**Powered hip and knee exosuit for both legs**

**Who and why**
- A university gait lab needs a suit that helps healthy volunteers straighten hip and knee while they walk on a treadmill.
- The legs must stay light and free to move.

**Help**
- Peak extension help of 20 N m at each hip and 12 N m at each knee, together, for about a fifth of each stride.
- Must keep up with a hip at 150 degrees/s and a knee at 300 degrees/s at once.
- Hip free from 20 degrees back to 90 forward; knee free from straight to 90, so the wearer can sit.

**Wearer**
- One size: an adult of about 1.70 m. Hip joints 175 mm apart, knee 400 mm below the hip.
- Thigh about 130 mm across at 90 mm above the knee and 150 at 170. Shank about 120 to 125 across.
- Waist and leg fit adjustable.

**Limits**
- Whole suit under 5 kg, battery included.
- Anything on the back: at most 230 mm wide and 175 mm off the body.
- 44.4 V nominal battery supply.
- Indoor use at about 25 °C, dry.

**Safety**
- Never pushes a knee past straight.
- With the power off, the wearer can still walk.
- One stop on the suit and one in the hand. No single failed contact may keep the drives live, and with the hand stop unplugged they must stay dead.

**Data**
- Records the real assisting force on at least one leg, and the motion of both shanks.

**Making and service**
- Two suits a year. A middle-priced lab instrument: cost matters, but function comes first.
- The maker is a small prototype workshop. There is no budget for moulds, and assembly is by hand.
- Wear parts must be changed in the lab with hand tools.

## Design

**From the stride to a pull**

1. **The hip and knee help peak together, so one pull can serve both.** A rope that passes behind the hip and in front of the knee extends both joints. The hip's lever is about 100 mm behind the joint. A horn in front of the knee can give 60 mm in the mean. One pull of 200 N then gives 200 × 0.10 = 20 N m and 200 × 0.06 = 12 N m.

2. **Two winches on the back, no motors on the legs.** Motors at the joints would put four drives on limbs that should stay light. Four separate winches on the back also lose. Each is about 70 mm long with its driver and rope collar, so four in a row take 280 mm against the 230 allowed. Two more motor kits would also add about 390 g. The price of one tendon is that the levers fix how hip and knee share the help.

3. **Pulleys, not a sheath.** A sheathed cable with friction 0.12, bent through 180 degrees in all, passes e^(-0.377) = 69 % of the pull, and the loss changes with posture. Thirteen ball-bearing pulleys a leg should pass about 88 %, still to be measured.

**The winch**

4. **Ratio 11 to 1.** With 95 % in the gears and 88 % along the rope, 200 N at the leg asks 200 × 0.0356 / (11 × 0.95 × 0.876) = 0.78 N m of the motor. Over a fifth of the stride that is 0.78 × √0.2 = 0.35 N m rms, against 0.5 rated.
   - At 3,700 rpm the rope moves at 1.25 m/s. The brief asks 0.26 for the hip and up to 0.37 for the knee.
   - A 100 to 1 gear would reach only 0.14 m/s and resist the wearer with the power off.
   - There is no brake.

5. **The gears lie inside the spool.** A 14-tooth sun drives three 70-tooth planets on a fixed carrier, and the 154-tooth ring is cut in the 70 mm spool. At the 1.1 N m current limit each mesh carries 1.1 / 0.0028 / 3 = 131 N. Sun and planets are hardened 42CrMo4; the spool is hard-anodised 7075.
   - One 50 × 65 × 7 bearing carries ring and spool.
   - The end plate's pilot enters the carrier and supports the winch's outer end.
   - Five turns hold 1,118 mm of rope; hip and knee together use about 307.
   - The housing's wall runs on over the spool. Left open there, it would have a gap 15 mm wide, enough for a finger. The vents beside it are 3.7 mm wide and stay free.

6. **The current limit protects the rope.** It caps the pull at 323 N at the spool, about 283 N at the knee. The 1.2 mm, 7 × 49 stainless rope breaks at 900 N.

**Past the buttock and round the thigh**

7. **A bending guide.** A rigid rail would press on one spot. The guide is a printed nylon web 1.3 mm thick, with six pulley blocks at 27.5 mm pitch. Eight degrees between blocks strain the web by about 0.6 %. A ceramic eyelet at the tip takes side pull when the leg swings outward.

8. **25 mm treads where the rope turns hard.** Five thigh pulleys lead it from behind the leg, diagonally over the outer thigh, to the front of the knee. Their treads are 21 rope diameters. The guide's pulleys only deflect the rope, so 18 mm is enough there.

9. **Half-shell cuffs with straps.** Printed PA12 gives the leg's cone and strap bars in one piece, and on the thigh the first pulley's fork too. The thigh wall is 6.2 mm thick at the rear, where the rope's bracket stands, and 3.2 in front, up to a thicker rib at the edge. Felt 3 mm thick lines each cuff. The hip has no hinge, because the wearer's own joint guides the brace.

**A knee that cannot pass straight**

10. **One hinge on the outer side**, with a 20 × 32 × 7 bearing between aluminium hubs. At full extension the shank plate's horn closes on the thigh link. The link may swing 5 degrees back on the cuff but not forward, so its play can't carry the knee past straight.

11. **Horn and anchor.** A pulley in the horn keeps the lever between 48 and 71 mm. The anchor swivels 6 degrees to stay in line with the rope. The right one is a 500 N load cell.

**Power and stopping**

12. A 12-cell, 900 mAh pack gives 44.4 V and weighs 270 g. Each motor has its own driver on CAN.

13. Each stop button has two normally closed contacts, one in each of two loops. Each loop holds its own transistor in the drives' supply. The hand stop's socket bridges nothing, so pulling the plug opens both.

14. Each stop transistor is a 100 V type of at most 1.5 mΩ, on 6 cm² of copper. A smaller one would overheat if the 10 A peak current lasted; failed hot, it could stay on and defeat the stops. The battery's 15 A fuse can let 20 A through for minutes. With the resistance doubled by heat, that makes 20² × 0.003 = 1.2 W, or 48 K at about 40 K/W. Even in air of 60 °C the transistor stays near 108 °C, and it may reach 175. The 1.5 mΩ need about 10 V at the gate and a loop carries only 3.3, so each loop turns its transistor on through a gate driver of its own, with a charge pump.

**Making**

- Housing, guides, cuffs, links, blocks, shank plates and covers: sintered PA12. No moulds are needed for two sets a year. Guides and links lie flat; cuffs stand upright. Threads are brass inserts.
- Motor cases, covers, carriers, spools and rotor hubs: turned, with bearing seats cut in one chucking where they must run true. The spools' ring teeth are shaped.
- Upper and lower knee hubs: milled 6061.
- Sun shafts and planets: turned, hobbed, hardened, then ground on their seats.
- Pulleys: turned acetal, pressed on their bearings.
- Planet pins, spacers, posts, pivot sleeves, knee caps and the load cell's bush: turned from bar.
- Controller and sensor boards: FR4, etched and populated.
- Belt cloth, foam, webbing and stiffener: laser-cut. Felt liners are shaped on a last.
- Bought: motor kits, drivers, battery, memory card, amplifier, load cell, switches, hand stop, bearings, rope, eyelets, buckle and fasteners.

**Leads**

- Shank sensor leads drop into slots under the lid with their plugs on, and are tied inside the wall. Spare length is coiled and tied.
- The leads from battery, charging plug and drivers to the controller have loops that let the lid lift by 100 mm.
- Along the controller's lower edge, sockets with different pin-outs have different pole counts. The battery has an XT60 plug and the drivers' power leads have XT30 plugs, because with like plugs a swap would bypass the stops.

**Assembly and service**

1. Set inserts and press in bearings. Sew the belt with its stiffener inside. Screw the empty housing to it from inside the middle bay, because the lid closes off these screws later. Then fit the charging plug and the battery.
2. Build each winch, slide it in from the housing's end, and screw it to the bulkhead.
3. Fit the end plates, each pilot in its carrier before the screws are tightened. They come off again for the ropes.
4. Plug in the leads and close the lid.
5. Pin the pulleys into the guides and hang the guides under the housing.
6. Build knees, links, cuffs and shank plates, with their pulleys, load cell and sensor boards.
7. Thread each rope up from the horn, lock it with a screw-on collar at the spool and wind it on. Then close the end plates and horns, and fit the felt liners and straps.
8. Proof-load on a dummy leg and test both stops.

A spare rope comes with its eye already swaged, so changing it needs only hand tools. Plan a change every 10 hours of walking.

**Check against the brief**

- Hip 20 N m: to be tested; the 100 mm lever depends on the wearer's body.
- Knee 12 N m: to be tested. From about 15 to 80 degrees of bend the lever is at least 60 mm, and 200 × 0.06 = 12 N m. A loaded knee bends only some 15 to 20 degrees in walking, so the treadmill must show that the pull can peak there. Outside that range 200 N gives less: 10.8 N m on the 54 mm lever of a straight knee, 10.3 on 51 mm at 8 degrees, and 9.6 on 48 mm at full bend, where nobody walks. The thigh cuff has no fatigue reserve for a stronger pull.
- Speed: met, 1.25 m/s of rope at the motor's 48 V and about 1.15 at 44.4, against 0.63.
- Range: knee met at 110 degrees, where the cuffs meet; hip met in rope travel. Comfort when sitting on the guides is to be tested.
- Wearer's size: thigh met, 130 mm across inside the felt at 94 mm above the knee and 150 at 170. The shank cuff narrows from 124 to 117, against 120 to 125, so its fit is to be tried on. Waist and leg straps adjust.
- Mass under 5 kg: estimated at 3.8 kg, and nearer 4.4 with every accessory counted; to be weighed.
- Back unit: met, about 201 mm wide of 230 allowed, and 154 mm off the body of 175.
- 44.4 V supply: met.
- Indoor, dry use: suited; the housing is vented and unsealed. Winding temperature is to be tested; current is cut back from 80 °C.
- Knee stop: provided by design; to be tested on the dummy leg before anyone wears the suit.
- Free walking with power off: provided by design; to be tested at the first wearing, with the battery unplugged.
- Stops: provided by design; to be tested before anyone wears the suit.
- Force and motion data: sensing met, with the force on the right leg only. Recording: provided by design; to be tested. There is no port or radio, so the controller writes to a memory card on its board. One force and six readings from each shank, at 2 bytes each and with 4 for the time, make 30 bytes. At 200 sets a second that is 6 kB/s, or 22 MB an hour, and the card holds 8 GB. It comes out sideways once the lid is lifted.
- Two a year without moulds: met. Cost: not costed; parts and hours must be priced before release.
- Rope change with hand tools: met. Pulleys: met outside the guides, as each comes out with its bearing once screws are undone. The guides' pulleys lie behind glued cloth and the felt liners are glued in, so changing these is still to be tried.

Weak spots that stay open:
- The thigh cuff's pad corners and gusset foot need inspection. Their fatigue life at 200 N must be worked out, and they must be thickened if it is short.
- A push by hand at a guide's tip can overload its web; a stop that limits the bend has to be added.
- The horn gaps are unguarded, so hands stay clear while the drives are live. Guards that keep fingers out over the whole travel are missed: a shape that follows the knee through 110 degrees and clears the tendon has still to be worked out.
- The left horn's bearing may need a shim, to be chosen by the gap measured there.
- The belt screws bear on nylon and need their tightness checked, until metal sleeves take their load.
- The planets' backlash is close for the scatter of their centres; the tolerances must be summed, and the teeth thinned if they bind.
- Walking time per charge is unmeasured; a treadmill run must give it.

**Not yet safe to strap on**

The model that follows doesn't have the horn guards, and they hold up the first wearing. The thigh cuff rules out any pull above 200 N. The drivers' limit of 1.1 N m still lets 283 N through, so it must first come down to 0.78 N m.

design.py (build123d, millimetres) builds the pieces and their assembly, and ends with product, the parts list, where each made piece names the folder of its shop programs. Its other words: bodies: what moves as one, the first standing still; joins: how the copies of a body hold; joints: a tree, each at 0 in the pose drawn; stops: copies that meet at the end of a range; couples: gears, screws, belts and cables; cables: drawn only; order: each copy with the way it comes from, and how far; show: about six seconds of the product at work; stands: false if it is held, hung or bolted down; mounted: what a wall, door or bench holds; part_of: the larger machine; yearly: how many are made in a year; spec: the ratings, loads, sizes and flows of such a product; drives: what moves each axis. Part 1 of 5:

FILE: design.py
"""Waist pieces: x across the back, y up from the housing's underside, z outward from the belt.
Leg pieces: origin on the knee axis, x forward on the right leg, y up, z outward.
Winch pieces: z along the winch's axis, from the middle of the back."""
import math
from collections import defaultdict, namedtuple
from functools import cache

from build123d import *


WAIST_HEIGHT = 759
KNEE_AT = {1: (281, 10, 234), -1: (-258, 10, 261)}  # 1 is the right side, -1 the left
THIGH_LEAN = {1: 0, -1: 9}
THIGH_ROLL = {1: 0, -1: 6}
KNEE_BEND = {1: 21.5, -1: 1}
SIDE_NAME = {1: "right", -1: "left"}

# Ranges
HIP_ABOVE_KNEE = 400
HIP_RANGE = (-20, 90)  # from a long stride to sitting
KNEE_RANGE = 110  # from straight until the cuffs meet; walking takes 70, sitting 90
CUFF_TILT = 5  # the link swings back only, so that the knee cannot pass straight
GUIDE_RANGE = (-10, 35)

# Fasteners and bearings; every screw without a lock nut is set with a threadlocker that is safe on plastics
CLEARANCE = {2.5: 2.9, 3: 3.4, 4: 4.5}
COARSE_CLEARANCE = {3: 3.6, 4: 4.8}  # ISO 273 coarse, for screws that lie far apart in two prints
INSERT_LENGTH = {3: 4, 4: 8}
CSK = 2.24  # ISO 10642 head over thread diameter
LOCK_NUTS = {3: (5.5, 2.4, 4), 4: (7, 3.2, 5)}  # across flats, hexagon, height
BEARINGS = {"623": (3, 10, 4), "624": (4, 13, 5), "685": (5, 11, 5), "695": (5, 13, 4), "6801": (12, 21, 5), "6804": (20, 32, 7)}
LEAD_IN, SEAT_GRIP = 0.3, 0.008

# Plugs and the memory card: width, height and length
PLUGS = {"Power plug": (10.2, 5.2, 8), "Battery plug": (15.9, 8.1, 8), "Memory card": (11, 1, 15), "Switch plug": (4.54, 4.24, 6), "Bus plug": (7.8, 4.5, 3),
    "Signal plug": (8.54, 4.24, 6), "Amplifier plug": (10.54, 4.24, 6), "Stop plug": (16.54, 4.24, 6), "Small plug": (4.2, 2.7, 4), "Hall plug": (7.2, 2.7, 4), "Phase plug": (11.9, 5.2, 8),
    "Sensor plug": (6.7, 2, 4), "Charger lead plug": (7.3, 5.7, 3)}
BUSH_BORE, BUSH_FLANGE, BUSH_SLIT = 2.4, (5.5, 0.6), 0.3
TIE_W = 2.5  # the ties that anchor the leads

# Tendon and idler pulleys
ROPE, TENDON_PULL = 1.2, 200  # mm, and N at the peak of a stride
COATED_ROPE = 1.4  # the left tendon: the same rope under a nylon coat, which is stripped where it is swaged
Wheel = namedtuple("Wheel", "name bearing tread")
TREAD = 18  # fifteen rope diameters, where the rope only leans on a pulley or doesn't run over it under load
THIGH_TREAD = 25  # twenty-one, where it runs round a corner at full pull
ROPE_BEND, THIGH_BEND = (TREAD + ROPE) / 2, (THIGH_TREAD + ROPE) / 2
GROOVE_DEPTH, GROOVE_W, GROOVE_FLARE = 1.5, 1.5, 22.5  # its round floor's width, and the lean of each flank
PULLEY_D, THIGH_PULLEY_D = TREAD + 2 * GROOVE_DEPTH, THIGH_TREAD + 2 * GROOVE_DEPTH
IDLER, ENTRY_IDLER = "623", "624"
GUIDE_WHEEL, HORN_WHEEL = Wheel("Pulley", IDLER, TREAD), Wheel("Horn pulley", ENTRY_IDLER, TREAD)
LINK_WHEEL, ENTRY_WHEEL = Wheel("Link pulley", IDLER, THIGH_TREAD), Wheel("Entry pulley", ENTRY_IDLER, THIGH_TREAD)
PULLEY_GRIP = 0.08  # a pulley is as wide as its bearing and pressed on it
FORK_W, FORK_SIDE, FORK_PLAY, AXLE_PLAY = 15, 0.6, 0.3, 0.3  # the room beside a pulley is half a rope
ROPE_WAY = 4  # where the rope passes through a wall
FORK_BOSS_D = {IDLER: 5, ENTRY_IDLER: 6.5}  # coned bosses lead a bearing in and touch only its inner ring
FORK_GAP, AXLE_HOLE = BEARINGS[IDLER][2] + 2 * FORK_SIDE, 3 + AXLE_PLAY

# Belt; a path is a list of flat lengths and (angle, inner radius) bends
CLOTH, WEBBING, PAD_T = 1, 1.5, 10
BELT_TIP_R = 44
BELT_EDGE = [115, (24, 59), 56, (-8, 100), 204, (178, BELT_TIP_R), 262, (-14, 100)]
WING_ANGLE = 15
BINDING_W, BINDING_T, BINDING_FROM = 5, 0.5, 102
STIFFENER, STIFFENER_WINDOW = (190, 96, 1.5), (50, 64)
PAD_VENT_D, PAD_VENT_PITCH = 20, 26.5  # the foam is perforated between its cloths
BELT_MID = 54
BELT_SCREWS = [(x, y) for x in (-26, 26) for y in (16, 92)]
CLINCH_HOLE, CLINCH_D, CLINCH_H = 5.4, 7.9, 2
ROW_W, ROW_PITCH, ROW_FROM = 25, 26.5, -250
LOOP = [5, (30, 2), 3, (-30, 2), 20, (-30, 2), 3, (30, 2)]
LOOP_ROW = LOOP * 5 + [5]
LOOP_H = 3.2
SEAM_TAPE = (14, 82, 0.5)  # across the belt, at the inner end of the loop rows
WAIST_STRAP_W, WAIST_STRAP_OFFSET = 38, 8
BUCKLE_STRAP_FROM, BUCKLE_STRAP_RUN, SOCKET_BAR_X, SOCKET_BAR_R = -140, 91, 2.8, 2.5
BUCKLE_STRAP = [BUCKLE_STRAP_RUN, (180, SOCKET_BAR_R), 6, (30, 2), 5.5, (-30, 2), 14]
SLIDER_AT = -30
PULL_STRAP_FROM, PULL_STRAP_BACK, PULL_STRAP_TAIL = -66, 120, 100
LADDER_R, LADDER_AT = 2.6, (10, 1.1)  # the plug's inner bar: the strap goes round it and nips its own tail
HUMP = [(45, 1.5), 2.4, (-45, 1.5), 4, (-45, 1.5), 2.4, (45, 1.5)]
PULL_STRAP = [29, *HUMP, 66, (-180, 6), PULL_STRAP_BACK, (180, LADDER_R), (84, LADDER_R), (-84, WEBBING), PULL_STRAP_TAIL]
BUCKLE_W, BUCKLE_H, SOCKET_L, PLUG_L, BUCKLE_BAR = 43.5, 8.5, 41, 22, 4

# Drive housing
HOUSING_HALF, WALL, BACK = 95, 2.5, 3
BARREL_SIDES = [(108, 55), (108, 0), (0, 0), (0, 72), (12, 92)]  # (y, z)
BARREL_CROWN = (62, 107)
WINCH_Y, WINCH_Z = 56, 55
BOX_W, BOX_H, BOX_D, BOX_R = 74, 130, 115.5, 3
BULKHEAD, BULKHEAD_T, BULKHEAD_HOLE = 40, 6, 77
VENT_FROM, VENT_PITCH, VENT_W, VENTS, VENT_RIB_T = 42, 7.3, 3.7, 5, 4
VENT_ZONE = [(14, 82), (9, 96), (9, 120), (120, 120), (120, 38), (85, 38)]
VENT_BARS = (0.17, 0.77)  # shares of the crown's arc
VENT_TO = 80  # from here on the wall is closed, and keeps fingers off the spool
BACK_WINDOW, BACK_WINDOW_X = (40, 38), 66  # two in each barrel's back, against the belt
BAY_WINDOWS = {(0, 65): (22, 54), (-26, 54): (11, 56), (26, 54): (11, 56)}  # and three in the middle bay's
MESH_CELL, MESH_PITCH, MESH_Z = 4, 5.5, 38
GRILLE_X, GRILLE_Z = 58, 30
LEAD_WINDOW, LEAD_WINDOW_Z = (42, 26), 97
SENSOR_LEAD_HOLE, SENSOR_LEAD_SLOT = (20, 106), 4.5  # open to the lid, so that the lead drops in with its plugs on
CHARGE_PLUG_AT, CHARGE_HOLDER = (-15, 8, 89), (14, 11)  # a sleeve on the window's sill holds the plug
XT30 = [(-5.1, -2.6), (3.6, -2.6), (5.1, -1.1), (5.1, 1.1), (3.6, 2.6), (-5.1, 2.6)]  # keyed by two cut corners
END_SCREWS = [(6, 6), (6, 70), (102, 6), (102, 30)]
END_T, END_RIM, END_PANEL = 4, 2.5, (10.5, 2)  # the sunk panel's margin and depth
END_HORN = [(106, 18), (123, 30), (123, 52), (106, 66)]
GUARD_R, GUARD_T, GUARD_ANGLES = 38.3, 3.2, (15, 305, 175)  # keep a slack rope on the spool
LID_T = 2.5
LID_SCREWS = [(x, y) for x in (-32, 32) for y in (4.5, 125.5)]
LID_HOLE_AT, ROCKER_AT, STOP_AT, LID_PIN_HOLE = (-24, 43), (10, 14), (-18, 15), (-22, 24)
ROCKER_CUT = (19.4, 13)  # cut-out of a 21 x 15 rocker switch
STOP_LEAD_EYE, STOP_LEAD_AT, STOP_LEAD_HOLE = (10, 3.5), (-4.5, 6.5, 105), 3.4  # under the lid: a tie behind this eye takes any pull on the hand-held stop's lead
STOP_D, STOP_TAGS = 12, [(x, y) for y in (2, -2) for x in (-2.5, 2.5)]  # two tags for each of its two contacts
PENDANT_THREAD, PENDANT_SOCKET_L, PENDANT_ELBOW = 5.5, 30, (4.5, 20)  # IEC 61076-2-104, M8 x 1: the thread's length, the socket's, and the angled plug's head and leg
PENDANT_GRIP, PENDANT_BOOT, PENDANT_BUTTON, PENDANT_STROKE = (22, 75), 18, 24, 3  # the hand-held stop
BATTERY, BATTERY_Y = (34, 70, 60), 65
POCKET_WALL, POCKET_H = 1.2, 24
BATTERY_PAD, BATTERY_BAR = (12, 40, 3), (14, 4)
BATTERY_BAR_Z = BACK + BATTERY[2] + 2  # squeezes the pad by a third
BATTERY_SCREWS = [(0, BATTERY_Y + way * (BATTERY[1] / 2 + 5.5)) for way in (-1, 1)]
BOARD_T, BOARD_R = 1.6, 2
CONTROLLER, CONTROLLER_Y, CONTROLLER_GAP = (66, 82), 77, 6
CONTROLLER_HOLES = [(x, y) for x in (-27, 27) for y in (-37, 28)]
EDGE_SOCKETS = {"left sensor": -24.5, "stop": -9.5, "amplifier": 6.5, "rocker": 16.5, "right sensor": 25.5}  # along the controller's lower edge
# Only sockets with the same pin-out have the same number of poles
EDGE_PLUGS = {name: {"rocker": "Switch plug", "stop": "Stop plug", "amplifier": "Amplifier plug"}.get(name, "Signal plug") for name in EDGE_SOCKETS}
EDGE_SOCKET_Y, EDGE_SOCKET_Z, EDGE_SOCKET_WALL = (34.8, 37.7, 40.8), 2.86, 0.7  # back, floor and mouth of a JST PH socket, and its height over the board
CARD_SLOT = (17, 17.5, 31), 10, 2  # back, floor and mouth; place along the board's side; height
# The battery's plug is of a type of its own: in a driver's socket it would bypass the stops
UPRIGHT_SOCKETS = {"battery": (-5, -36), "right drive": (22, -22), "left drive": (-22, -22), "right bus": (26.5, -8), "left bus": (-26.5, -8), "charger": (-18.5, -36.5)}
AMP_OUTLINE = [(31, 55), (35, 59), (35, 118.5), (31, 122.5), (-8, 122.5), (-12, 118), (-19, 117), (-19, 108), (-12, 106), (-12, 70), (-19, 68), (-19, 60), (-9, 55)]
AMP_T, AMP_PANEL, AMP_PANEL_AT = 24, (15, 25), (-2, 90)
AMP_SCREWS, AMP_THREAD = [(12, 68), (12, 108)], 9
AMP_PLUG, AMP_PLUGS_AT = (17, 12, 11), [(13.5, 49), (9, 128.5)]

# Winch: frameless motor, fixed carrier, ring gear cut in the spool
# The gears run in 3 g of NLGI 1 lithium EP grease, shut in by a V-ring, the blind carrier and sealed (2RS) bearings
STATOR_D, STACK, STATOR_BORE, END_TURNS, STATOR_SLOTS = 60, 10, 43, 4.5, 18
ROTOR_D, ROTOR_BORE, ROTOR_L, ROTOR_POLES = 41.8, 33, 14, 20
LEAD_R, LEAD_HOLE_D, HALL_ANGLE, PHASE_ANGLES = 25.5, 4, 330, (160, 180, 200)
LEAD_SLOT = 2  # each lead is laid in from the rim with its plug on, and a slit bush closes round it
STACK_Z = 60.5
CASE_D, CASE_BORE, CASE_FLANGE_D, CASE_FLANGE_T = 63, 60.05, 92, 4
FIN_D, FIN_T, FIN_GAP, FINS = 79, 1.2, 4, 5  # under the vents; they double the case's surface, and the seal runs on the last one
CASE_FLOOR, CASE_FRONT, CASE_RIM_T = 67, 72, 2
MOUNT_R, MOUNT_ANGLES = 43, (45, 135, 225, 315)
COVER_D, COVER_BACK, COVER_SPIGOT, COVER_BOSS = 76, 38, 42, 45
COVER_VENT_D, COVER_VENT_R = 12, 16
FRONT_BEARING, REAR_BEARING = "695", "624"
COVER_SCREW_R, COVER_SCREW_ANGLES = 34.5, (0, 120, 240)
DRIVER, DRIVER_HOLES, STANDOFF_H = 40, 28, 5
DRIVER_SOCKETS = {"power": (0, 5.9, "Power plug"), "bus": (0, -3, "Small plug"), "Hall": (90, 0, "Hall plug"), "phase": (-90, 0, "Phase plug")}  # edge, and place along it
SOCKET_WALL, SOCKET_DEPTH, PLUG_GRIP = 0.6, 2, 0.04
SHAFT_END, HUB_SEAT_D, HUB_BORE, HUB_SEAT_FROM = 37, 4.515, 4.5, 46
KNURL_D, KNURL_FROM = 4.59, 59  # the ground seat centres the rotor hub, the knurl drives it
WAVE_WASHER, WAVE_WASHER_H, REAR_PLAY = (10, 12.6, 0.2), 0.8, 0.01  # the rear bearing slides in its seat and preloads both
HUB_HOLE_D, HUB_HOLE_R = 8.5, 10.5
# At 11 to 1 the tendon's 200 N ask 0.78 N m of the motor, which is 0.35 N m rms over a stride and 70 % of its rating
MODULE, SUN_TEETH, PLANET_TEETH, RING_TEETH = 0.4, 14, 70, 154
MOTOR_RATED, MOTOR_PEAK, MOTOR_RPM = 0.5, 1.1, 3700  # N m; the driver's current limit sets the peak, and so keeps the tendon under 325 N
SHIFT, BACKLASH = 0.5, 0.03
GEAR_Z, GEAR_W = 73, 6
RING_TIP_D = 60.7
PLANET_HOLE_D, PLANET_HOLE_R = 5, 9.5
PLANET_R, PLANET_ANGLES = MODULE * (SUN_TEETH + PLANET_TEETH) / 2, (0, 120, 240)
PIN_D, PIN_PRESS_D, PIN_SLIP_D, PIN_COLLAR_D, PIN_ENDS = 5, 5.03, 5.02, 6.8, (67, 87)
POST_D, POST_R, POST_ANGLES = 9, 21, (60, 180, 300)
OUTPUT_BEARING, OUTPUT_Z, OUTPUT_SEAT_D = (50, 65, 7), 81.5, 64.98
CARRIER_FLANGE_D, CARRIER_TOP, CARRIER_SEAT, CARRIER_COUNTERBORE = 54, 90.5, 87, 6
CARRIER_RECESS, CARRIER_WEB = 25, 1.5
PILOT_D, PILOT_L, PILOT_WALL = CARRIER_RECESS - 0.4, 8, 2  # the end plate's pilot enters this recess: it bears the winch's outer end and centres the guards on the spool
POCKET_D, POCKET_R = 9, 18.5  # six blind holes lighten the carrier, and six the case's front wall
SPOOL_D, SPOOL_FLANGE_D, SPOOL_RIM_D, SPOOL_RELIEF_D = 70, 75, 65, 62.6
V_RING = (5, 5.5)  # height and body width of a V-ring VA-65, for shafts of 63 to 68, fitted 7 wide
V_RING_GRIP, V_RING_PRESS = 0.7, 0.2  # it is stretched on the rim, and its lip is bent back: drawn this far into each
SPOOL_CHANNEL, SPOOL_END = (80.5, 89.5), 91
RETAINER_D, RETAINER_T = 67, 1
ANCHOR_R, ANCHOR_HOLE, TURNS = 35.9, 1.5, 5
# The tendon is a wear part, changed after 10 hours of walking. A spare has its eye swaged and proof-loaded on the bench;
# its plain, fused tip is threaded up from the horn and held by a collar on the spool, behind three and a half dead turns.
ROPE_COLLAR = (6, 3)
ANCHOR_TOOTH = 43  # the spool stands turned by so many teeth, with the collar between two guards of the end plate

# Buttock guide
HINGE_Y, HINGE_Z = -15, WINCH_Z - (SPOOL_D + ROPE) / 2 - ROPE_BEND
TRACK_X, TRACK_SLANT = 84, 3.5
LUGS = [(38, 45.5), (76.5, 81.5), (86.5, 91.5)]
KNUCKLES = [(31, 37.5), (46, 52), (70, 76), (92, 98.5)]
KNUCKLE_R = 6
HINGE_PIN_D, HINGE_PIN_L, HINGE_HEAD, HINGE_THREAD = 3, 73, (5.5, 1.5), 6
GUIDE_OUTER = [(17, -8), (100, -8), (91, -212), (58, -212)]
GUIDE_WAIST = (29, -115)
GUIDE_FACE, GUIDE_WEB, RIB_TOP, ROOF, TRACK_TOP = -1.5, 1.3, 4, 20.8, 22.5
FLEXURE = (5.5, 1.8)  # a round-ended slot frees the web at each of the three gaps of a pitch: 8 degrees strain it by 0.6 %
BLOCK_RELIEF = 0.8  # a block stands on its middle rib and is clear of the other two
WEB_OPENING, SIGHT_HOLE = (6.6, 23.6, 2), (5, 3)
GUIDE_LINER = (16, 168, 1)  # cloth on the body's side, which closes the pulleys' pockets
BLOCK_PITCH, FIRST_PULLEY, GUIDE_PULLEYS, RIB_GAP = 27.5, 50, 6, 2.2
# When the leg swings sideways, the rope bears on a ceramic eyelet in the tip's block and not on the nylon
EYELET, EYELET_FLANGE = (4, 7, 3.5), (8.5, 1)  # bore, outside and length; diameter and thickness
EYELET_AT, EYELET_WALL = (14, 9), 1.5  # its flange lies so far past the last axle, and its axis so far above it

# Knee hinge
HUB_R, LOWER_HUB_Z, UPPER_HUB_Z = 22.5, (-2, 4), (5, 13.5)
UPPER_BAR_W, UPPER_BAR_L, LOWER_BAR_W, LOWER_BAR_L, BAR_BLEND = 16, 104, 20, 57, 4
HUB_WINDOW, CAP_D, CAP_TOP, CAP_BOSS_D, SHOULDER_D = 29.5, 29, 15.5, 12, 23
LINK_SCREWS, TOP_SCREW, PIVOT = (43, 67), 96, 120
SHANK_SCREWS = (-36, -48)
BAR_HOLE_D, BAR_HOLES = 8, (55, 76.5, 86.5)  # in the upper bar, under the link

# Thigh link and the tendon's way across the thigh
LINK_W, LINK_Z = 37, (13.5, 19.5)
ROPE_Z = 7
EXIT_CORNER, DIAGONAL_ANGLE = (54.5, 82.5), 50
DIAGONAL_CORNERS = [(212, -4), (96, 43), (30, ROPE_Z)]  # (along the diagonal, z)
HIP_WIDTH, INLET_AT = 175, (-101, 245)  # worn, the inlet lies straight under the guide's tip
LINK_CORNER = [(54, 64.5), (59, 69.5), (59, 89)]
LINK_OUTLINE = [(-LINK_W / 2, 26), (LINK_W / 2, 26), (LINK_W / 2, 64.5), *LINK_CORNER, (23, 132),
    (23, 146), (3, 170), (-12, 172), (-23.5, 162), (-LINK_W / 2, 156)]
EXIT_CHEEK, EXIT_CHEEK_Z = [(24, 64.5), *LINK_CORNER, (28, 89), (24, 86)], 0
OVER_CHEEK, UNDER_CHEEK = (THIGH_PULLEY_D / 2 + 0.5, 38), (11, 36)  # radius and length
OVER_SILL = 3.5  # the first fork's front wall ends square, so far under the axle
EXIT_MOUTH = 11  # the exit pulley's pocket opens squarely through the cheek's top, so far behind the axle
DIVE_SLOT = (6, 58)  # along the diagonal
SLEEVE_D, SLEEVE_FOOT = 14.5, 11

# Cuffs: cones about an axis at (x, z), radius r at height y, widening upward by slope
Limb = namedtuple("Limb", "x z y r slope")
THIGH = Limb(12, -72, 90, 72, 0.135)
SHANK = Limb(0, -75, -60, 70, 0.035)
CUFF_T, CUFF_FROM, CUFF_TO, LINER_T = 2.5, -84, 100, 3  # angles from the outer side toward the front
THIGH_BORE = Limb(13.5, -72, 90, 67.3, 0.135)  # off centre: the wall is 6.2 thick at the rear, 5.3 at the link's pad and 3.2 in front
SHANK_BORE = Limb(0, -74, -60, 66.7, 0.035)  # likewise: 2.3 beside the rail and 3.3 at the edges, under the straps' loops
SHANK_BAND = Limb(-3, -83, -60, 74, 0.035)  # above and below the liner this flatter bore leaves a band, 4.5 thick at the rail's front, that runs out both ways
THIGH_TOP, THIGH_BOTTOM = (219, -0.22, -0.2), (73, 0, -0.29)  # y = a + b x + c z
SHANK_TOP, SHANK_BOTTOM, SHANK_CORNER = (-59, 0, 0), (-238, -0.11, -0.33), (-43, 0.45, 0.4)
THIGH_WINDOWS = [[(-54, 182), (-33, 182), (-35, 152)], [(-45, 147), (-31, 134), (-32, 105), (-55, 136)],
    [(-72, 183), (-56, 163), (-62, 153), (-72, 163)], [(-70, 139), (-49, 109), (-69, 110)],
                 [(26, 180), (56, 181), (41, 161), (27, 170)], [(28, 146), (46, 128), (54, 101), (29, 116)],
                 [(62, 175), (74, 172), (74, 152), (55, 153)], [(61, 133), (74, 128), (74, 116), (66, 112)]]
SHANK_WINDOWS = [[(-56, -124), (-70, -136), (-70, -184), (-31, -159)], [(-58, -195), (-32, -172), (-25, -203)], [(-50, -114), (-29, -110), (-29, -145)],
                 [(50, -104), (72, -110), (72, -146), (34, -130)], [(34, -146), (72, -166), (68, -192), (38, -196)]]
THIGH_LINER, SHANK_LINER, LINER_EDGE = (94, 192), (-208, -102), 14
CUFF_BAND_T, CUFF_BAND_TO = 1.5, 5  # above the liner a band thickens that wall, from the entry block to the pad's far edge
FRONT_RIB_T, FRONT_RIB_FROM = 6.5, 82  # and a rib the front edge, under the straps' loops
WINDOW_R = 3.5
THIGH_PAD, THIGH_PAD_Y, PAD_TOP = (-22, 19), (77, 168), LINK_Z[0] - 0.5
FRONT_CHEEK_FROM, CHEEK_TO = 87, UPPER_BAR_L + 1.5  # two cheeks of the pad stop the upper hub's bar, the rear one with 550 N at 3 MPa
PAD_POCKET, PAD_POCKET_Z = [(-13, 131), (13, 131), (13, 149), (-13, 149)], 5.5
PAD_HOLLOW = ((-10, 6), (THIGH_PAD_Y[0] + 4, CHEEK_TO - 1), (-1, PAD_TOP))  # under the hub's bar
SLIDE_PLATE, SLIDE_PLATE_Y = (34, 58, 1), 137  # the link lies on it without a gap, so that the first fork's thrust doesn't tilt the bearing
RAIL_X, RAIL_W, RAIL_SCREWS = 6, 24, (-76, -143, -192)
RAIL_HOLLOW, RAIL_BOSS = 9, 7  # between its screws the rail is hollow down to the wall: the width, and what stays each side of a screw
LEG_STRAP_W, STRAP_HOOK_R, STRAP_FLAT = 30, 2.2, 13
STRAP_BAR = (15, 4.3)
STRAP_SLOT_H, STRAP_GAP, STRAP_FILLET = 32.4, 3.5, 1.2
STRAP_EAR, STRAP_EAR_ROOT = 5, (6, 4, 10)  # each bar lies between two ears; their roots' depth, and the degrees that these reach inside and outside
STRAP_TAILS, STRAP_FOLD_R = (8, 90), 8  # the short tail is sewn down; the long one's hook tape grips the strap's loop face
HOOK_TAPE = (65, 1)  # length and thickness: 19 cm2 bear 150 N, half of the strap's pull
# leg straps: cuff, height, shift of the arc's centre, its radius beyond the cuff's, angles of its ends
LEG_STRAPS = {"Upper thigh strap": (THIGH, 183, -5, -2.5, 112, 266), "Lower thigh strap": (THIGH, 121, -5, -2.5, 113, 265),
              "Upper shank strap": (SHANK, -126, 0, -7, 116, 260), "Lower shank strap": (SHANK, -180, 0, -7, 117, 259)}

# Entry bracket, which is part of the thigh cuff and holds the inlet's pulley, and the entry block on its ledge
LEDGE, LEDGE_Z = [(-110, 211), (-88, 208), (-60, 208), (-60, 247), (-96, 247), (-110, 237)], (-38, -34)
BRACKET, BRACKET_Y = [(-60, -36), (-94, -36), (-100, -62), (-60, -62)], (234, 247)  # (x, z): it ties the fork to the wall
BRACKET_RIB, BRACKET_RIB_Y = [(-60, -36), (-100, -36), (-100, -41), (-76, -58), (-60, -58)], (213, 217)
BRACKET_GUSSET, BRACKET_GUSSET_Z = [(-70, 204), (-76, 204), (-82, 215), (-97, 235), (-70, 235)], (-62, -54)  # under it, on the wall's edge and down to the strap's ear
INLET_FORK = [(-17, -11), (-10, -17), (14, -24), (44, -24), (44, -11), (8, 11), (-22, 11)]  # about its axle: toward the block, and up; its back leans with the funnel
INLET_FUNNEL = (12, 12)  # diameter and height: the rope may come in 17 degrees off in any direction
BLOCK_BASE, BLOCK_BASE_TOP = [(-111, 210), (-88, 208), (-70, 208), (-70, 260), (-98, 260), (-98, 241), (-111, 241)], -30
BLOCK_COLUMN, BLOCK_COLUMN_TOP, BLOCK_PIN_HOLE = [(-98, 209), (-86, 209), (-86, 246), (-98, 246)], -22, (-92, 230)
BLOCK_BODY, BLOCK_TOP = [(-87, 210), (-63, 210), (-48, 225), (-60, 240), (-60, 258), (-87, 258)], -5
BLOCK_HOLLOW, BLOCK_HOLLOW_TOP = [(-84, 213), (-64, 213), (-53, 225), (-63, 238), (-84, 238)], -22  # open below
BLOCK_KEY = ((-81, -73), (232, 237.8), (LEDGE_Z[1], -31.5))  # on the ledge, inside that hollow: it takes the pulley's downward thrust off the screws
BLOCK_SCREWS = [(-103, 229), (-92.5, 215)]
BLOCK_EYE = (-115, 223)
ENTRY_FORK = (24, THIGH_PULLEY_D + 1)  # the open block's square cheeks
ENTRY_OPENINGS = [((-8, 8), (0, 16)), ((0, 13), (-10, 0))]  # about its axle: the slot opens squarely below and in front, and leaves no skin there
AXLE_SEATS = (8.5, 10.5)  # counterbores for the axle's head, and for its nut with the socket
HOOD, HOOD_AT, HOOD_TOP, HOOD_SCREWS = (34, 47), (-77, 227.5), 11, [(-68, 247), (-77, 213)]
HOOD_EXIT, HOOD_LIP_AT = 5, 23  # the tendon's window; so far from the pulley the roof over it ends in a blunt lip
HOOD_WALL, HOOD_RIB = 1.6, ((-91, -83), (213, 248), (HOOD_TOP, HOOD_TOP + 1.5))

# Shank plate
PLATE_T, COVER_T, PLATE_FLOOR = 10, 3, 1.6
PLATE_REAR, PLATE_FRONT, PLATE_TOP, PLATE_CORNER = -30, 54, -22.5, 10
HORN_TOP, HORN_TIP = 60, 70
HORN_OUTER = [(81, 35), (86, 0), (82, -31), (71, -50), (PLATE_FRONT, -64)]
HORN_INNER = [(25, PLATE_TOP), (34, -2), (31, 11), (21.5, 30), (LINK_W / 2, 44)]
PLATE_FOOT = [(PLATE_FRONT, -122), (44, -122), (44, -140), (PLATE_FRONT, -140), (PLATE_FRONT, -184), (45, -184), (45, -217), (10, -212), (PLATE_REAR, -199)]
STRAP_SLOTS, STRAP_SLOT = [(x, y) for x in (-25, 48) for y in (-98, -160)], (3, 34)
COVER_SCREWS = [(-21, -29.5), (-22, -193), (38, -210)]
HORN_SCREWS = {1: [(60, 53.5), (36, -66)], -1: [(63, 53)]}
HORN_PULLEY = (37, 49.5)
HORN_MOUTH = [(16, 50), (37, 50), (40, 38), (56, 38), (56, 62), (16, 62)]  # open to the tendon at every angle of the knee
ANCHOR_PIN, ANCHOR_SWIVEL = (54, -23), 6  # the anchor turns on its pin, and so stays in line with the tendon
ANCHOR_BAY = [(39, -16), (69.5, -16), (69.5, 42), (39, 42)]
ANCHOR_FOOT, ANCHOR_FLOOR, SWIVEL_PLAY = -5, 4, 0.6  # bosses under the plate deepen the seats of both pins
DOWEL, CELL_BUSH_D = (4, 16), 6  # the left leg's two pins lie in blind holes of plate and cover
CELL, CELL_SPAN, CELL_LUG, CELL_LEAD_Y = (20, 22, 10), 44, (4, 7), -2.5
EYE_T, EYE_L, EYE_AT, CELL_THREAD = 3, 16, {1: CELL_SPAN, -1: 0}, 5
CELL_WINDOW, CELL_WINDOW_AT = (26, 34), (55, 24)
PLATE_POCKETS = [[(-21, -58), (-1, -58), (-1, -92), (-21, -92)], [(13, -74), (43, -74), (43, -118), (39, -134), (13, -134)], [(-8, -102), (10, -102), (10, -132), (-8, -132)],
    [(-21, -138), (-1, -138), (-1, -186), (-21, -186)], [(13, -138), (42, -138), (42, -203), (13, -203)], [(14, -28), (42, -33), (74, -33), (58, -56), (14, -58)],
    [(72, 3), (82, 3), (78, 34), (72, 44)], [(72, -8), (82, -8), (79, -29), (72, -29)], [(-26, -36), (-13, -36), (-13, -54), (-26, -54)],
    [(1.5, -150), (10.5, -150), (10.5, -184), (1.5, -184)], [(1.5, -84), (10.5, -84), (10.5, -99), (1.5, -99)], [(-15, -189), (-1, -189), (-1, -205), (-15, -200)],
    [(-27.5, -119), (-17, -119), (-17, -135), (-27.5, -135)]]
COVER_RELIEF, RECESSED_POCKET = 1.3, PLATE_POCKETS[4]  # the cover is thinner over the pockets, but for the one under the left cover's recess
SPARE_HOLE = (6, -76)
TIE_HOLES = [(70, -5), (78, -6), (64, -42)]
SENSOR, SENSOR_AT, SENSOR_HOLES, SENSOR_Z, SENSOR_WINDOW = 33, (1, -117), 25, 10.5, 38
BOOT, BOOT_X, BOOT_Z = (18, 10, 5.5), -19, 15.9  # the lead's sleeve: length, widths, and where it starts
SENSOR_CORNERS = [(x * SENSOR_HOLES / 2, y * SENSOR_HOLES / 2) for x in (-1, 1) for y in (-1, 1)]
SPARE_RECESS = [((26, -166), (12, 56)), ((26, -166), (20, 26)), ((36, -168), (18, 7))]

UP, DOWN = (Align.CENTER, Align.CENTER, Align.MIN), (Align.CENTER, Align.CENTER, Align.MAX)
X, Y, Z = Vector(1, 0, 0), Vector(0, 1, 0), Vector(0, 0, 1)


def polar(r, angle):
    return r * math.cos(math.radians(angle)), r * math.sin(math.radians(angle))


def at(point, axis=Z, side=1, x_dir=None):
    """A place with its z along axis; side -1 mirrors it to the left."""
    flip = lambda v: Vector(side * Vector(v).X, Vector(v).Y, Vector(v).Z)
    return Location(Plane(flip(point), x_dir=flip(x_dir), z_dir=flip(axis)) if x_dir else Plane(flip(point), z_dir=flip(axis)))


def outline(points, plane=Plane.XY, radius=0):
    with BuildSketch(plane) as sketch:
        with BuildLine():
            Polyline(*points, close=True)
        make_face()
        if radius:
            fillet(sketch.vertices(), radius)
    return sketch.sketch


def slab(points, low, high, mode=Mode.ADD, radius=0):
    extrude(outline(points, Plane.XY.offset(low), radius), high - low, dir=Z, mode=mode)


def block(xs, ys, zs, mode=Mode.ADD):
    with Locations(tuple(sum(span) / 2 for span in (xs, ys, zs))):
        Box(*(abs(b - a) for a, b in (xs, ys, zs)), mode=mode)


def boss(point, d, height, axis=Z):
    with Locations(at(point, axis)):
        Cylinder(d / 2, height, align=UP)


def hole(point, d, depth, axis=Z):
    """A hole from point into the work; axis points out of its mouth."""
    with Locations(at(point, axis)):
        Cylinder(d / 2, depth, align=DOWN, mode=Mode.SUBTRACT)


def insert_hole(point, d, axis=Z, depth=None):
    hole(point, d + 1, depth or INSERT_LENGTH[d] + 3, axis)


def countersunk_hole(point, d, depth, axis=Z, series=CLEARANCE):
    with Locations(at(point, axis)):
        CounterSinkHole(series[d] / 2, CSK * d / 2, depth, 90)


def turn(profile):
    revolve(outline(profile, Plane.XZ), Axis.Z)


def mirrored(shape):
    with BuildPart() as left:
        add(shape)
        mirror(about=Plane.YZ, mode=Mode.REPLACE)
    return left.part


def walk(path, t):
    """The stations (point, heading) along the underside of a strip of thickness t."""
    point, heading = Vector(0, 0), 0
    stations = [(point, heading)]
    for leg in path:
        if isinstance(leg, tuple):
            angle, r = leg
            chord = 2 * (r + t * (angle > 0)) * math.sin(math.radians(abs(angle) / 2))
            point, heading = point + Vector(polar(chord, heading + angle / 2)), heading + angle
        else:
            point = point + Vector(polar(leg, heading))
        stations.append((point, heading))
    return stations


def trace_path(path, t, lift=0):
    """Lines and arcs along a strip, lift above its underside; gives the two ends."""
    stations = [(p + Vector(polar(lift, h + 90)), h) for p, h in walk(path, t)]
    for leg, (a, heading), (b, _) in zip(path, stations, stations[1:]):
        TangentArc(a, b, tangent=polar(1, heading)) if isinstance(leg, tuple) else Line(a, b)
    return stations[0][0], stations[-1][0]


def strip(path, t, width):
    """Cloth or webbing that follows a path in the xz plane."""
    with BuildPart() as piece:
        with BuildSketch(Plane.XZ):
            with BuildLine():
                for a, b in zip(trace_path(path, t), trace_path(path, t, t)):
                    Line(a, b)
            make_face()
        extrude(amount=width / 2, both=True)
    return piece.part


Sheave = namedtuple("Sheave", "plane arrives leaves way_in way_out")


def sheave(before, corner, after):
    """The pulley that turns the tendon at a corner on the thigh: z is its axle, x points to the corner."""
    a, b = (corner - before).normalized(), (after - corner).normalized()
    half, inward = math.radians(a.get_angle(b)) / 2, (b - a).normalized()
    run = THIGH_BEND * math.tan(half)
    return Sheave(Plane(corner + inward * THIGH_BEND / math.cos(half), -inward, a.cross(b)), corner - a * run, corner + b * run, a, b)


def ring_boss(face, axis, bearing):
    """A cone that stands on a cheek, with its small end at face; axis points into the cheek."""
    r = FORK_BOSS_D[bearing] / 2
    with Locations(at(face, axis)):
        Cone(r, r + 2, FORK_SIDE + 0.1, align=UP)


def fork_slot(plane, reach, way, wheel=GUIDE_WHEEL):
    """Room for a pulley that comes in along way, with the bosses and the hole for its axle."""
    bore, _, width = BEARINGS[wheel.bearing]
    radius, gap = wheel.tread / 2 + GROOVE_DEPTH + FORK_SIDE, width + 2 * FORK_SIDE
    with Locations(at(plane.origin, plane.z_dir, x_dir=way)):
        Cylinder(radius, gap, mode=Mode.SUBTRACT)
        Box(reach, 2 * radius, gap, align=(Align.MIN, Align.CENTER, Align.CENTER), mode=Mode.SUBTRACT)
    for axis in (plane.z_dir, -plane.z_dir):
        ring_boss(plane.origin + axis * (width + FORK_PLAY) / 2, axis, wheel.bearing)
    hole(plane.origin + plane.z_dir * 13, bore + AXLE_PLAY, 26, plane.z_dir)


# The tendon's way down the guide, and its corners on the thigh from the inlet to the horn
DIAGONAL = Plane(EXIT_CORNER, x_dir=polar(1, 180 - DIAGONAL_ANGLE), z_dir=polar(1, 90 - DIAGONAL_ANGLE))
TRACK = Plane((TRACK_X, HINGE_Y, 0), x_dir=polar(1, -TRACK_SLANT), z_dir=Z)
GUIDE_AXLES = [TRACK.from_local_coords((0, -FIRST_PULLEY - k * BLOCK_PITCH, HINGE_Z)) for k in range(GUIDE_PULLEYS)]
GUIDE_TIP = GUIDE_AXLES[-1] - TRACK.y_dir * EYELET_AT[0] + Z * EYELET_AT[1]
INLET_CORNER = Vector(*INLET_AT, THIGH.z - HIP_WIDTH / 2 + GUIDE_TIP.X)
ROUTE = [INLET_CORNER + Y * 50, INLET_CORNER, *(DIAGONAL.from_local_coords(c) for c in DIAGONAL_CORNERS),
    Vector(*EXIT_CORNER, ROPE_Z), Vector(EXIT_CORNER[0], 0, ROPE_Z)]
INLET, ENTRY, OVER, UNDER, EXIT = (sheave(*ROUTE[k:k + 3]) for k in range(5))
HORN_REACH = Vector(HORN_PULLEY) - Vector(ANCHOR_PIN)
ANCHOR_AIM = Y.get_angle(HORN_REACH) - math.degrees(math.asin(ROPE_BEND / HORN_REACH.length))
ANCHOR = Plane(ANCHOR_PIN, x_dir=polar(1, ANCHOR_AIM), z_dir=Z)  # y points along the tendon, to the horn's pulley
ANCHOR_SWING = [Location(ANCHOR) * Rot(0, 0, angle) for angle in (0, -ANCHOR_SWIVEL)]  # with the knee bent, and straight
BELT_HALF = [*BELT_EDGE, walk(BELT_EDGE, CLOTH)[-1][0].X]
TIP_START, TIP_HEADING = walk(BELT_EDGE, CLOTH)[5]
BELT_TIP = TIP_START + Vector(polar(BELT_TIP_R + CLOTH, TIP_HEADING + 90))


# ---------------------------------------------------------------- standard parts

def hex_socket(top, flats, depth):
    with BuildSketch(Plane.XY.offset(top)) as socket:
        RegularPolygon(flats / 2, 6, major_radius=False)
    extrude(socket.sketch, -depth, mode=Mode.SUBTRACT)


def shank_profile(d, length):
    return [(d / 2, 0.12 * d - length), (0.38 * d, -length), (0, -length)]


@cache
def make_cap_screw(d, length):  # ISO 4762
    head, key = {2.5: (4.5, 2), 3: (5.5, 2.5), 4: (7, 3)}[d]
    with BuildPart() as screw:
        turn([(0, d), (head / 2 - 0.25, d), (head / 2, d - 0.25), (head / 2, 0), (d / 2, 0), *shank_profile(d, length)])
        hex_socket(d, key, 0.55 * d)
    return screw.part


@cache
def make_button_screw(d, length):  # ISO 7380
    head, height, key = 1.9 * d, 0.55 * d, {3: 2, 4: 2.5}[d]
    with BuildPart() as screw:
        with BuildSketch(Plane.XZ):
            with BuildLine():
                rim = Polyline((head / 2, 0.15 * height), (head / 2, 0), (d / 2, 0), *shank_profile(d, length), (0, height), (0.42 * d, height))
                RadiusArc(rim @ 1, rim @ 0, 0.9 * d)
            make_face()
        revolve(axis=Axis.Z)
        hex_socket(height, key, 0.6 * height)
    return screw.part


@cache
def make_countersunk_screw(d, length):  # ISO 10642
    with BuildPart() as screw:
        turn([(0, 0), (CSK * d / 2, 0), (d / 2, (1 - CSK) * d / 2), *shank_profile(d, length)])
        hex_socket(0, {3: 2, 4: 2.5}[d], 0.4 * d)
    return screw.part


@cache
def make_set_screw(d, length):  # ISO 4026
    with BuildPart() as screw:
        turn([(0, 0), (d / 2, 0), *shank_profile(d, length)])
        hex_socket(0, 0.45 * d, 0.6 * d)
    return screw.part


@cache
def make_lock_nut(d):  # ISO 10511
    flats, hexagon, height = LOCK_NUTS[d]
    with BuildPart() as nut:
        with BuildSketch():
            RegularPolygon(flats / 2, 6, major_radius=False)
        extrude(amount=hexagon)
        turn([(0, hexagon), (0.47 * flats, hexagon), (0.47 * flats, height - 0.4), (0.4 * flats, height), (0, height)])
        hole((0, 0, height), d, height)
    return nut.part


@cache
def make_dowel(d, length):  # ISO 2338
    with BuildPart() as dowel:
        Cylinder(d / 2, length, align=UP)
        chamfer(dowel.edges().filter_by(GeomType.CIRCLE), d / 10)
    return dowel.part


@cache
def make_insert(d, length):
    with BuildPart() as insert:
        Cylinder((d + 1) / 2, length, align=DOWN)
        hole((0, 0, 0), d, length)
    return insert.part


@cache
def make_clinch_nut():
    with BuildPart() as nut:
        turn([(2, -0.9), (CLINCH_HOLE / 2, -0.9), (CLINCH_HOLE / 2, 0), (CLINCH_D / 2, 0), (CLINCH_D / 2, CLINCH_H), (2, CLINCH_H)])
    return nut.part


@cache
def make_inner_ring(size):
    bore, outside, width = BEARINGS[size]
    with BuildPart() as ring:
        Cylinder((bore + 0.32 * (outside - bore)) / 2, width, align=UP)
        hole((0, 0, width), bore, width)
    return ring.part


@cache
def make_outer_ring(size):
    bore, outside, width = BEARINGS[size]
    with BuildPart() as ring:
        Cylinder(outside / 2, width, align=UP)
        hole((0, 0, width), bore + 0.32 * (outside - bore) + 0.1, width)
        hole((0, 0, width), bore + 0.7 * (outside - bore), 0.3)  # the shields lie below the faces
        hole((0, 0, 0), bore + 0.7 * (outside - bore), 0.3, -Z)
    return ring.part


@cache
def make_wave_washer():
    inside, outside, t = WAVE_WASHER
    rims = [Edge.make_spline([(*polar(d / 2, a), (WAVE_WASHER_H - t) * (1 + polar(1, 3 * a)[0]) / 2) for a in range(0, 360, 10)], periodic=True)
        for d in (inside, outside)]
    with BuildPart() as washer:
        extrude(Face.make_surface_from_curves(*rims), t, dir=Z)
    return washer.part


# ---------------------------------------------------------------- belt

def belt_outline(inset=0):
    with BuildSketch() as sketch:
        with BuildLine():
            trace_path(BELT_HALF, CLOTH, inset)
            mirror(about=Plane.YZ)
        make_face()
    return sketch.sketch


@cache
def make_belt_facing():
    with BuildPart() as facing:
        extrude(belt_outline(), CLOTH, dir=Z)
        for x, y in BELT_SCREWS:
            hole((x, y, CLOTH), CLEARANCE[4], CLOTH)
    return facing.part


@cache
def make_belt_pad():
    with BuildPart() as pad:
        extrude(belt_outline(CLOTH), PAD_T, dir=Z)
        for x, y in BELT_SCREWS:
            hole((x, y, PAD_T), 10, PAD_T)  # room for the nuts
        with BuildSketch():
            with Locations(Pos(BELT_TIP) * Rot(0, 0, WING_ANGLE) * Pos(-4.5 * PAD_VENT_PITCH, 0)):
                with GridLocations(PAD_VENT_PITCH, PAD_VENT_PITCH, 10, 3):
                    Circle(PAD_VENT_D / 2)
            with Locations((2.5 * PAD_VENT_PITCH, BELT_MID)):
                with GridLocations(PAD_VENT_PITCH, PAD_VENT_PITCH, 4, 3):
                    Circle(PAD_VENT_D / 2)
            mirror(about=Plane.YZ)
        extrude(amount=PAD_T, mode=Mode.SUBTRACT)
    return pad.part


@cache
def make_belt_lining():
    with BuildPart() as lining:
        extrude(belt_outline(), CLOTH, dir=Z)
    return lining.part


@cache
def make_belt_border():
    return strip(BELT_HALF, CLOTH, PAD_T)


@cache
def make_belt_binding():
    with BuildPart() as binding:
        extrude(belt_outline(), BINDING_T, dir=Z)
        extrude(belt_outline(BINDING_W), BINDING_T, dir=Z, mode=Mode.SUBTRACT)
        split(bisect_by=Plane.YZ.offset(BINDING_FROM))
    return binding.part


@cache
def make_belt_stiffener():
    with BuildPart() as plate:
        with BuildSketch():
            with Locations((0, BELT_MID)):
                RectangleRounded(*STIFFENER[:2], 15)
                with GridLocations(60, 0, 3, 1):
                    RectangleRounded(*STIFFENER_WINDOW, 10, mode=Mode.SUBTRACT)
            with Locations(*BELT_SCREWS):
                Circle(CLINCH_HOLE / 2, mode=Mode.SUBTRACT)
        extrude(amount=STIFFENER[2])
    return plate.part


@cache
def make_seam_tape():
    with BuildPart() as tape:
        Box(*SEAM_TAPE, align=UP)
    return tape.part


@cache
def make_loop_row():
    return strip(LOOP_ROW, CLOTH, ROW_W)

@cache
def make_buckle_strap():
    return strip(BUCKLE_STRAP, WEBBING, WAIST_STRAP_W)


@cache
def make_pull_strap():
    return strip(PULL_STRAP, WEBBING, WAIST_STRAP_W)


def buckle_half(length):
    """The strap end of either half: it starts at x = 0 with a bar and a slot for 38 mm webbing."""
    side = [(0, -1.8), (BUCKLE_BAR, -2), (16, -BUCKLE_H / 2), (length, -BUCKLE_H / 2)]
    with BuildSketch() as plan:
        RectangleRounded(length, BUCKLE_W, 4, align=(Align.MIN, Align.CENTER))
    extrude(plan.sketch, BUCKLE_H / 2, both=True)
    extrude(outline([*side, *((x, -z) for x, z in side[::-1])], Plane.XZ), BUCKLE_W, both=True, mode=Mode.INTERSECT)
    block((BUCKLE_BAR, 2 * BUCKLE_BAR), (-19.5, 19.5), (-5, 5), Mode.SUBTRACT)


@cache
def make_buckle_socket():
    with BuildPart() as socket:
        buckle_half(SOCKET_L)
        boss((SOCKET_BAR_X, -20.5, 0), 2 * SOCKET_BAR_R - 0.02, 41, Y)
        block((11, SOCKET_L), (-18.3, 18.3), (-2.75, 2.75), Mode.SUBTRACT)
        block((14, SOCKET_L - 7.5), (-BUCKLE_W, BUCKLE_W), (-2.75, 2.75), Mode.SUBTRACT)
        block((SOCKET_L - 12, SOCKET_L - 8), (-15, 15), (0, 5), Mode.SUBTRACT)
        with Locations((22, 27), (22, -27)):  # finger bays
            Cylinder(10, BUCKLE_H, mode=Mode.SUBTRACT)
    return socket.part


@cache
def make_buckle_plug():
    prong = [(-1, 14.2), (-1, 18), (7.7, 18), (7.7, 21.7), (18, 20), (29, 10.5), (29, 7.5), (18, 14.2)]
    with BuildPart() as plug:
        buckle_half(PLUG_L)
        block((BUCKLE_BAR, 4 * BUCKLE_BAR), (-19.5, 19.5), (-5, 5), Mode.SUBTRACT)
        boss((LADDER_AT[0], -20.5, LADDER_AT[1]), 2 * LADDER_R - 0.02, 41, Y)
        block((PLUG_L - 1, PLUG_L + 24), (-2.6, 2.6), (-2.55, 2.55))
        for way in (1, -1):
            slab([(PLUG_L + x, way * y) for x, y in prong], -2.55, 2.55)
    return plug.part


@cache
def make_strap_slider():
    with BuildPart() as slider:
        with BuildSketch(Plane.XY.offset(WEBBING)):
            RectangleRounded(23, 46, 3)
            Rectangle(16, WAIST_STRAP_W + 1, mode=Mode.SUBTRACT)
        extrude(amount=3.5)
        block((-1.5, 1.5), (-22, 22), (0.2, 3))
    return slider.part


# ---------------------------------------------------------------- drive housing

def barrel_profile(x, grow=0):
    with BuildSketch(Plane.YZ.offset(x)) as sketch:
        with BuildLine():
            Polyline(*BARREL_SIDES)
            ThreePointArc(BARREL_SIDES[-1], BARREL_CROWN, BARREL_SIDES[0])
        make_face()
        if grow:
            offset(amount=grow, kind=Kind.INTERSECTION)
    return sketch.sketch


def lug_profile(x, reach):
    with BuildSketch(Plane.YZ.offset(x)) as sketch:
        with Locations((HINGE_Y, HINGE_Z)):
            Circle(KNUCKLE_R)
        add(outline([(HINGE_Y, HINGE_Z - KNUCKLE_R), (1, 1), (1, reach), (HINGE_Y - 3, HINGE_Z + reach / 3)]))
    return sketch.sketch


def mount_points():
    return [(WINCH_Y + y, WINCH_Z + z) for y, z in (polar(MOUNT_R, a) for a in MOUNT_ANGLES)]


@cache
def make_drive_housing():
    bay = BOX_W / 2 - WALL
    crown = Edge.make_three_point_arc(*((BULKHEAD, y, z) for y, z in (BARREL_SIDES[-1], BARREL_CROWN, BARREL_SIDES[0])))
    with BuildPart() as housing:
        # the right half: barrel, bulkhead, vents and hinge lugs
        extrude(barrel_profile(0), HOUSING_HALF, dir=X)
        extrude(barrel_profile(BULKHEAD, -WALL), HOUSING_HALF, dir=X, mode=Mode.SUBTRACT)
        ribs = (barrel_profile(BULKHEAD) - barrel_profile(BULKHEAD, -VENT_RIB_T)) & outline(VENT_ZONE, Plane.YZ.offset(BULKHEAD))
        extrude(ribs.moved(Pos(VENT_FROM + VENT_W - BULKHEAD)), VENT_TO - VENT_FROM - VENT_W, dir=X)
        for k in range(VENTS):
            extrude(outline(VENT_ZONE, Plane.YZ.offset(VENT_FROM + k * VENT_PITCH)), VENT_W, dir=X, mode=Mode.SUBTRACT)
        for share in VENT_BARS:
            with Locations(at(crown @ share, (crown % share).cross(X), x_dir=X) * Pos(0, 0, WALL / 2)):
                Box(VENT_TO - BULKHEAD - 1, 4, WALL - 0.6, align=(Align.MIN, Align.CENTER, Align.CENTER))
        for y, z in END_SCREWS:
            boss((HOUSING_HALF, y, z), 9, 12, -X)
            insert_hole((HOUSING_HALF, y, z), 3, X)
        for (a, b), reach in zip(LUGS, (18, 36, 36)):
            extrude(lug_profile(a, reach), b - a, dir=X)
        block((LUGS[1][1], LUGS[2][0]), (-1, 5), (12, 48), Mode.SUBTRACT)  # the tendon leaves here
        fork_slot(Plane((TRACK_X, HINGE_Y, HINGE_Z), z_dir=X), 20, -Y)
        hole((HOUSING_HALF, HINGE_Y, HINGE_Z), AXLE_HOLE, HOUSING_HALF, X)
        with Locations(at((GRILLE_X, 0, GRILLE_Z), Y, x_dir=X)):
            with GridLocations(4.5, 0, 5, 1):
                Box(2, 36, 3 * WALL, mode=Mode.SUBTRACT)
        with BuildSketch():
            with Locations((BACK_WINDOW_X, BELT_MID)):
                with GridLocations(0, BACK_WINDOW[1] + 8, 1, 2):
                    RectangleRounded(*BACK_WINDOW, 6)
        extrude(amount=WALL, mode=Mode.SUBTRACT)
        mirror(about=Plane.YZ)
        # the middle bay
        slab([(-BOX_W / 2, 0), (BOX_W / 2, 0), (BOX_W / 2, BOX_H), (-BOX_W / 2, BOX_H)], 0, BOX_D, radius=BOX_R)
        block((-bay, bay), (WALL, BOX_H - WALL), (BACK, BOX_D), Mode.SUBTRACT)
        hole((BULKHEAD, WINCH_Y, WINCH_Z), BULKHEAD_HOLE, 2 * BULKHEAD, X)
        with BuildSketch(Plane.YZ):
            SlotCenterPoint((SENSOR_LEAD_HOLE[0], BOX_D), SENSOR_LEAD_HOLE, SENSOR_LEAD_SLOT)
        extrude(amount=BULKHEAD, both=True, mode=Mode.SUBTRACT)
        for side in (1, -1):
            for y, z in mount_points():
                insert_hole((side * BULKHEAD, y, z), 3, X * side, BULKHEAD_T)
        for x, y in LID_SCREWS:
            boss((x, y, BOX_D), 9, 14, -Z)
            insert_hole((x, y, BOX_D), 3)
        with BuildSketch(Plane.XZ):
            with Locations((0, LEAD_WINDOW_Z)):
                RectangleRounded(*LEAD_WINDOW, 4)
            with Locations((0, MESH_Z)):
                with HexLocations(MESH_PITCH / 2, 12, 9):
                    RegularPolygon(MESH_CELL / 2, 6, major_radius=False)
        extrude(amount=-WALL, mode=Mode.SUBTRACT)
        with BuildSketch(Plane.XZ.offset(-CHARGE_PLUG_AT[1])):
            with Locations(CHARGE_PLUG_AT[::2]):
                Rectangle(*CHARGE_HOLDER)
                add(offset(outline(XT30), 0.1, kind=Kind.INTERSECTION, mode=Mode.PRIVATE), mode=Mode.SUBTRACT)
        extrude(amount=CHARGE_PLUG_AT[1])
        # battery pocket, whose tall sides screen the cells from the motors, and belt screws
        with Locations((0, BATTERY_Y, BACK)):
            Box(*(size + 0.6 + 2 * POCKET_WALL for size in BATTERY[:2]), POCKET_H, align=UP)
            Box(BATTERY[0] + 0.6 + 2 * POCKET_WALL, BATTERY[1] + 0.6, BATTERY[2], align=UP)
        for x, y in BATTERY_SCREWS:
            boss((x, y, BACK), 10, BATTERY_BAR_Z - BACK)
            insert_hole((x, y, BATTERY_BAR_Z), 3)
        with Locations((0, BATTERY_Y, BACK)):
            Box(BATTERY[0] + 0.6, BATTERY[1] + 0.6, BATTERY[2], align=UP, mode=Mode.SUBTRACT)
        with BuildSketch():
            for centre, size in BAY_WINDOWS.items():
                with Locations(centre):
                    RectangleRounded(*size, 4)
        extrude(amount=BACK, mode=Mode.SUBTRACT)
        for x, y in BELT_SCREWS:
            hole((x, y, BACK), CLEARANCE[4], BACK)
    return housing.part


@cache
def make_right_end_plate():
    face = Plane.YZ.offset(HOUSING_HALF)
    with BuildPart() as plate:
        extrude(barrel_profile(HOUSING_HALF, END_RIM), END_T, dir=X)
        extrude(outline(END_HORN, face, 4), END_T, dir=X)
        split(bisect_by=Plane.XY)
        extrude(barrel_profile(HOUSING_HALF + END_T, -END_PANEL[0]), END_PANEL[1], dir=-X, mode=Mode.SUBTRACT)
        with BuildSketch(face):
            with Locations((116, 41)):  # eye for a shoulder strap
                SlotOverall(18, 4, rotation=90)
        extrude(amount=END_T, mode=Mode.SUBTRACT)
        with BuildSketch(face):
            with Locations((WINCH_Y, WINCH_Z)):
                Circle(GUARD_R + GUARD_T)
                Circle(GUARD_R, mode=Mode.SUBTRACT)
            add([outline([(WINCH_Y, WINCH_Z), *(Vector(WINCH_Y, WINCH_Z) + Vector(polar(50, a + da)) for da in (-18, 18))]) for a in GUARD_ANGLES], mode=Mode.INTERSECT)
        extrude(amount=SPOOL_CHANNEL[0] - 1 - HOUSING_HALF)
        hole((HOUSING_HALF, WINCH_Y, WINCH_Z), 2 * ANCHOR_R + ROPE_COLLAR[0] + 1.6, HOUSING_HALF - SPOOL_END + 0.5, X)  # the rope's collar passes here
        boss((HOUSING_HALF, WINCH_Y, WINCH_Z), PILOT_D, PILOT_L, -X)
        chamfer(plate.edges(Select.LAST).filter_by(GeomType.CIRCLE).sort_by(Axis.X)[0], 1)
        hole((HOUSING_HALF - PILOT_L, WINCH_Y, WINCH_Z), PILOT_D - 2 * PILOT_WALL, PILOT_L, -X)
        for y, z in END_SCREWS:
            hole((HOUSING_HALF + END_T, y, z), CLEARANCE[3], END_T, X)
    return plate.part


@cache
def make_left_end_plate():
    return mirrored(make_right_end_plate())


@cache
def make_lid():
    with BuildPart() as lid:
        with BuildSketch():
            with Locations((0, BOX_H / 2)):
                RectangleRounded(BOX_W, BOX_H, BOX_R)
            with Locations(*LID_SCREWS, *AMP_SCREWS):
                Circle(CLEARANCE[3] / 2, mode=Mode.SUBTRACT)
            with Locations(ROCKER_AT):
                Rectangle(*ROCKER_CUT, mode=Mode.SUBTRACT)
            with Locations(STOP_AT):
                Circle(STOP_D / 2 + 0.15, mode=Mode.SUBTRACT)
            with Locations(LID_PIN_HOLE):
                Circle(0.75, mode=Mode.SUBTRACT)
            with Locations(LID_HOLE_AT):
                SlotOverall(15, 10, rotation=90, mode=Mode.SUBTRACT)
        extrude(amount=LID_T)
        for x, y in CONTROLLER_HOLES:  # posts for the controller
            boss((x, CONTROLLER_Y - y, 0), 8, CONTROLLER_GAP, -Z)
            insert_hole((x, CONTROLLER_Y - y, -CONTROLLER_GAP), 3, -Z, CONTROLLER_GAP)
        (x, y, z), (width, thick) = STOP_LEAD_AT, STOP_LEAD_EYE
        with BuildSketch(Plane.XZ.offset(-y)):
            with Locations((x, z - BOX_D)):
                Circle(width / 2)
                Rectangle(width, BOX_D - z, align=(Align.CENTER, Align.MIN))
                Circle(STOP_LEAD_HOLE / 2, mode=Mode.SUBTRACT)
        extrude(amount=thick)
    return lid.part


@cache
def make_battery_bar():
    with BuildPart() as bar:
        with BuildSketch():
            SlotCenterPoint((0, BATTERY_Y), BATTERY_SCREWS[0], BATTERY_BAR[0])
            with Locations(*BATTERY_SCREWS):
                Circle(CLEARANCE[3] / 2, mode=Mode.SUBTRACT)
        extrude(amount=BATTERY_BAR[1])
    return bar.part


@cache
def make_battery_pad():
    with BuildPart() as pad:
        with BuildSketch():
            RectangleRounded(*BATTERY_PAD[:2], 2)
        extrude(amount=BATTERY_PAD[2])
    return pad.part


def bare_board(size, holes):
    with BuildPart() as board:
        with BuildSketch():
            RectangleRounded(*size, BOARD_R)
            with Locations(*holes):
                Circle(1.6, mode=Mode.SUBTRACT)
        extrude(amount=BOARD_T)
    return board.part
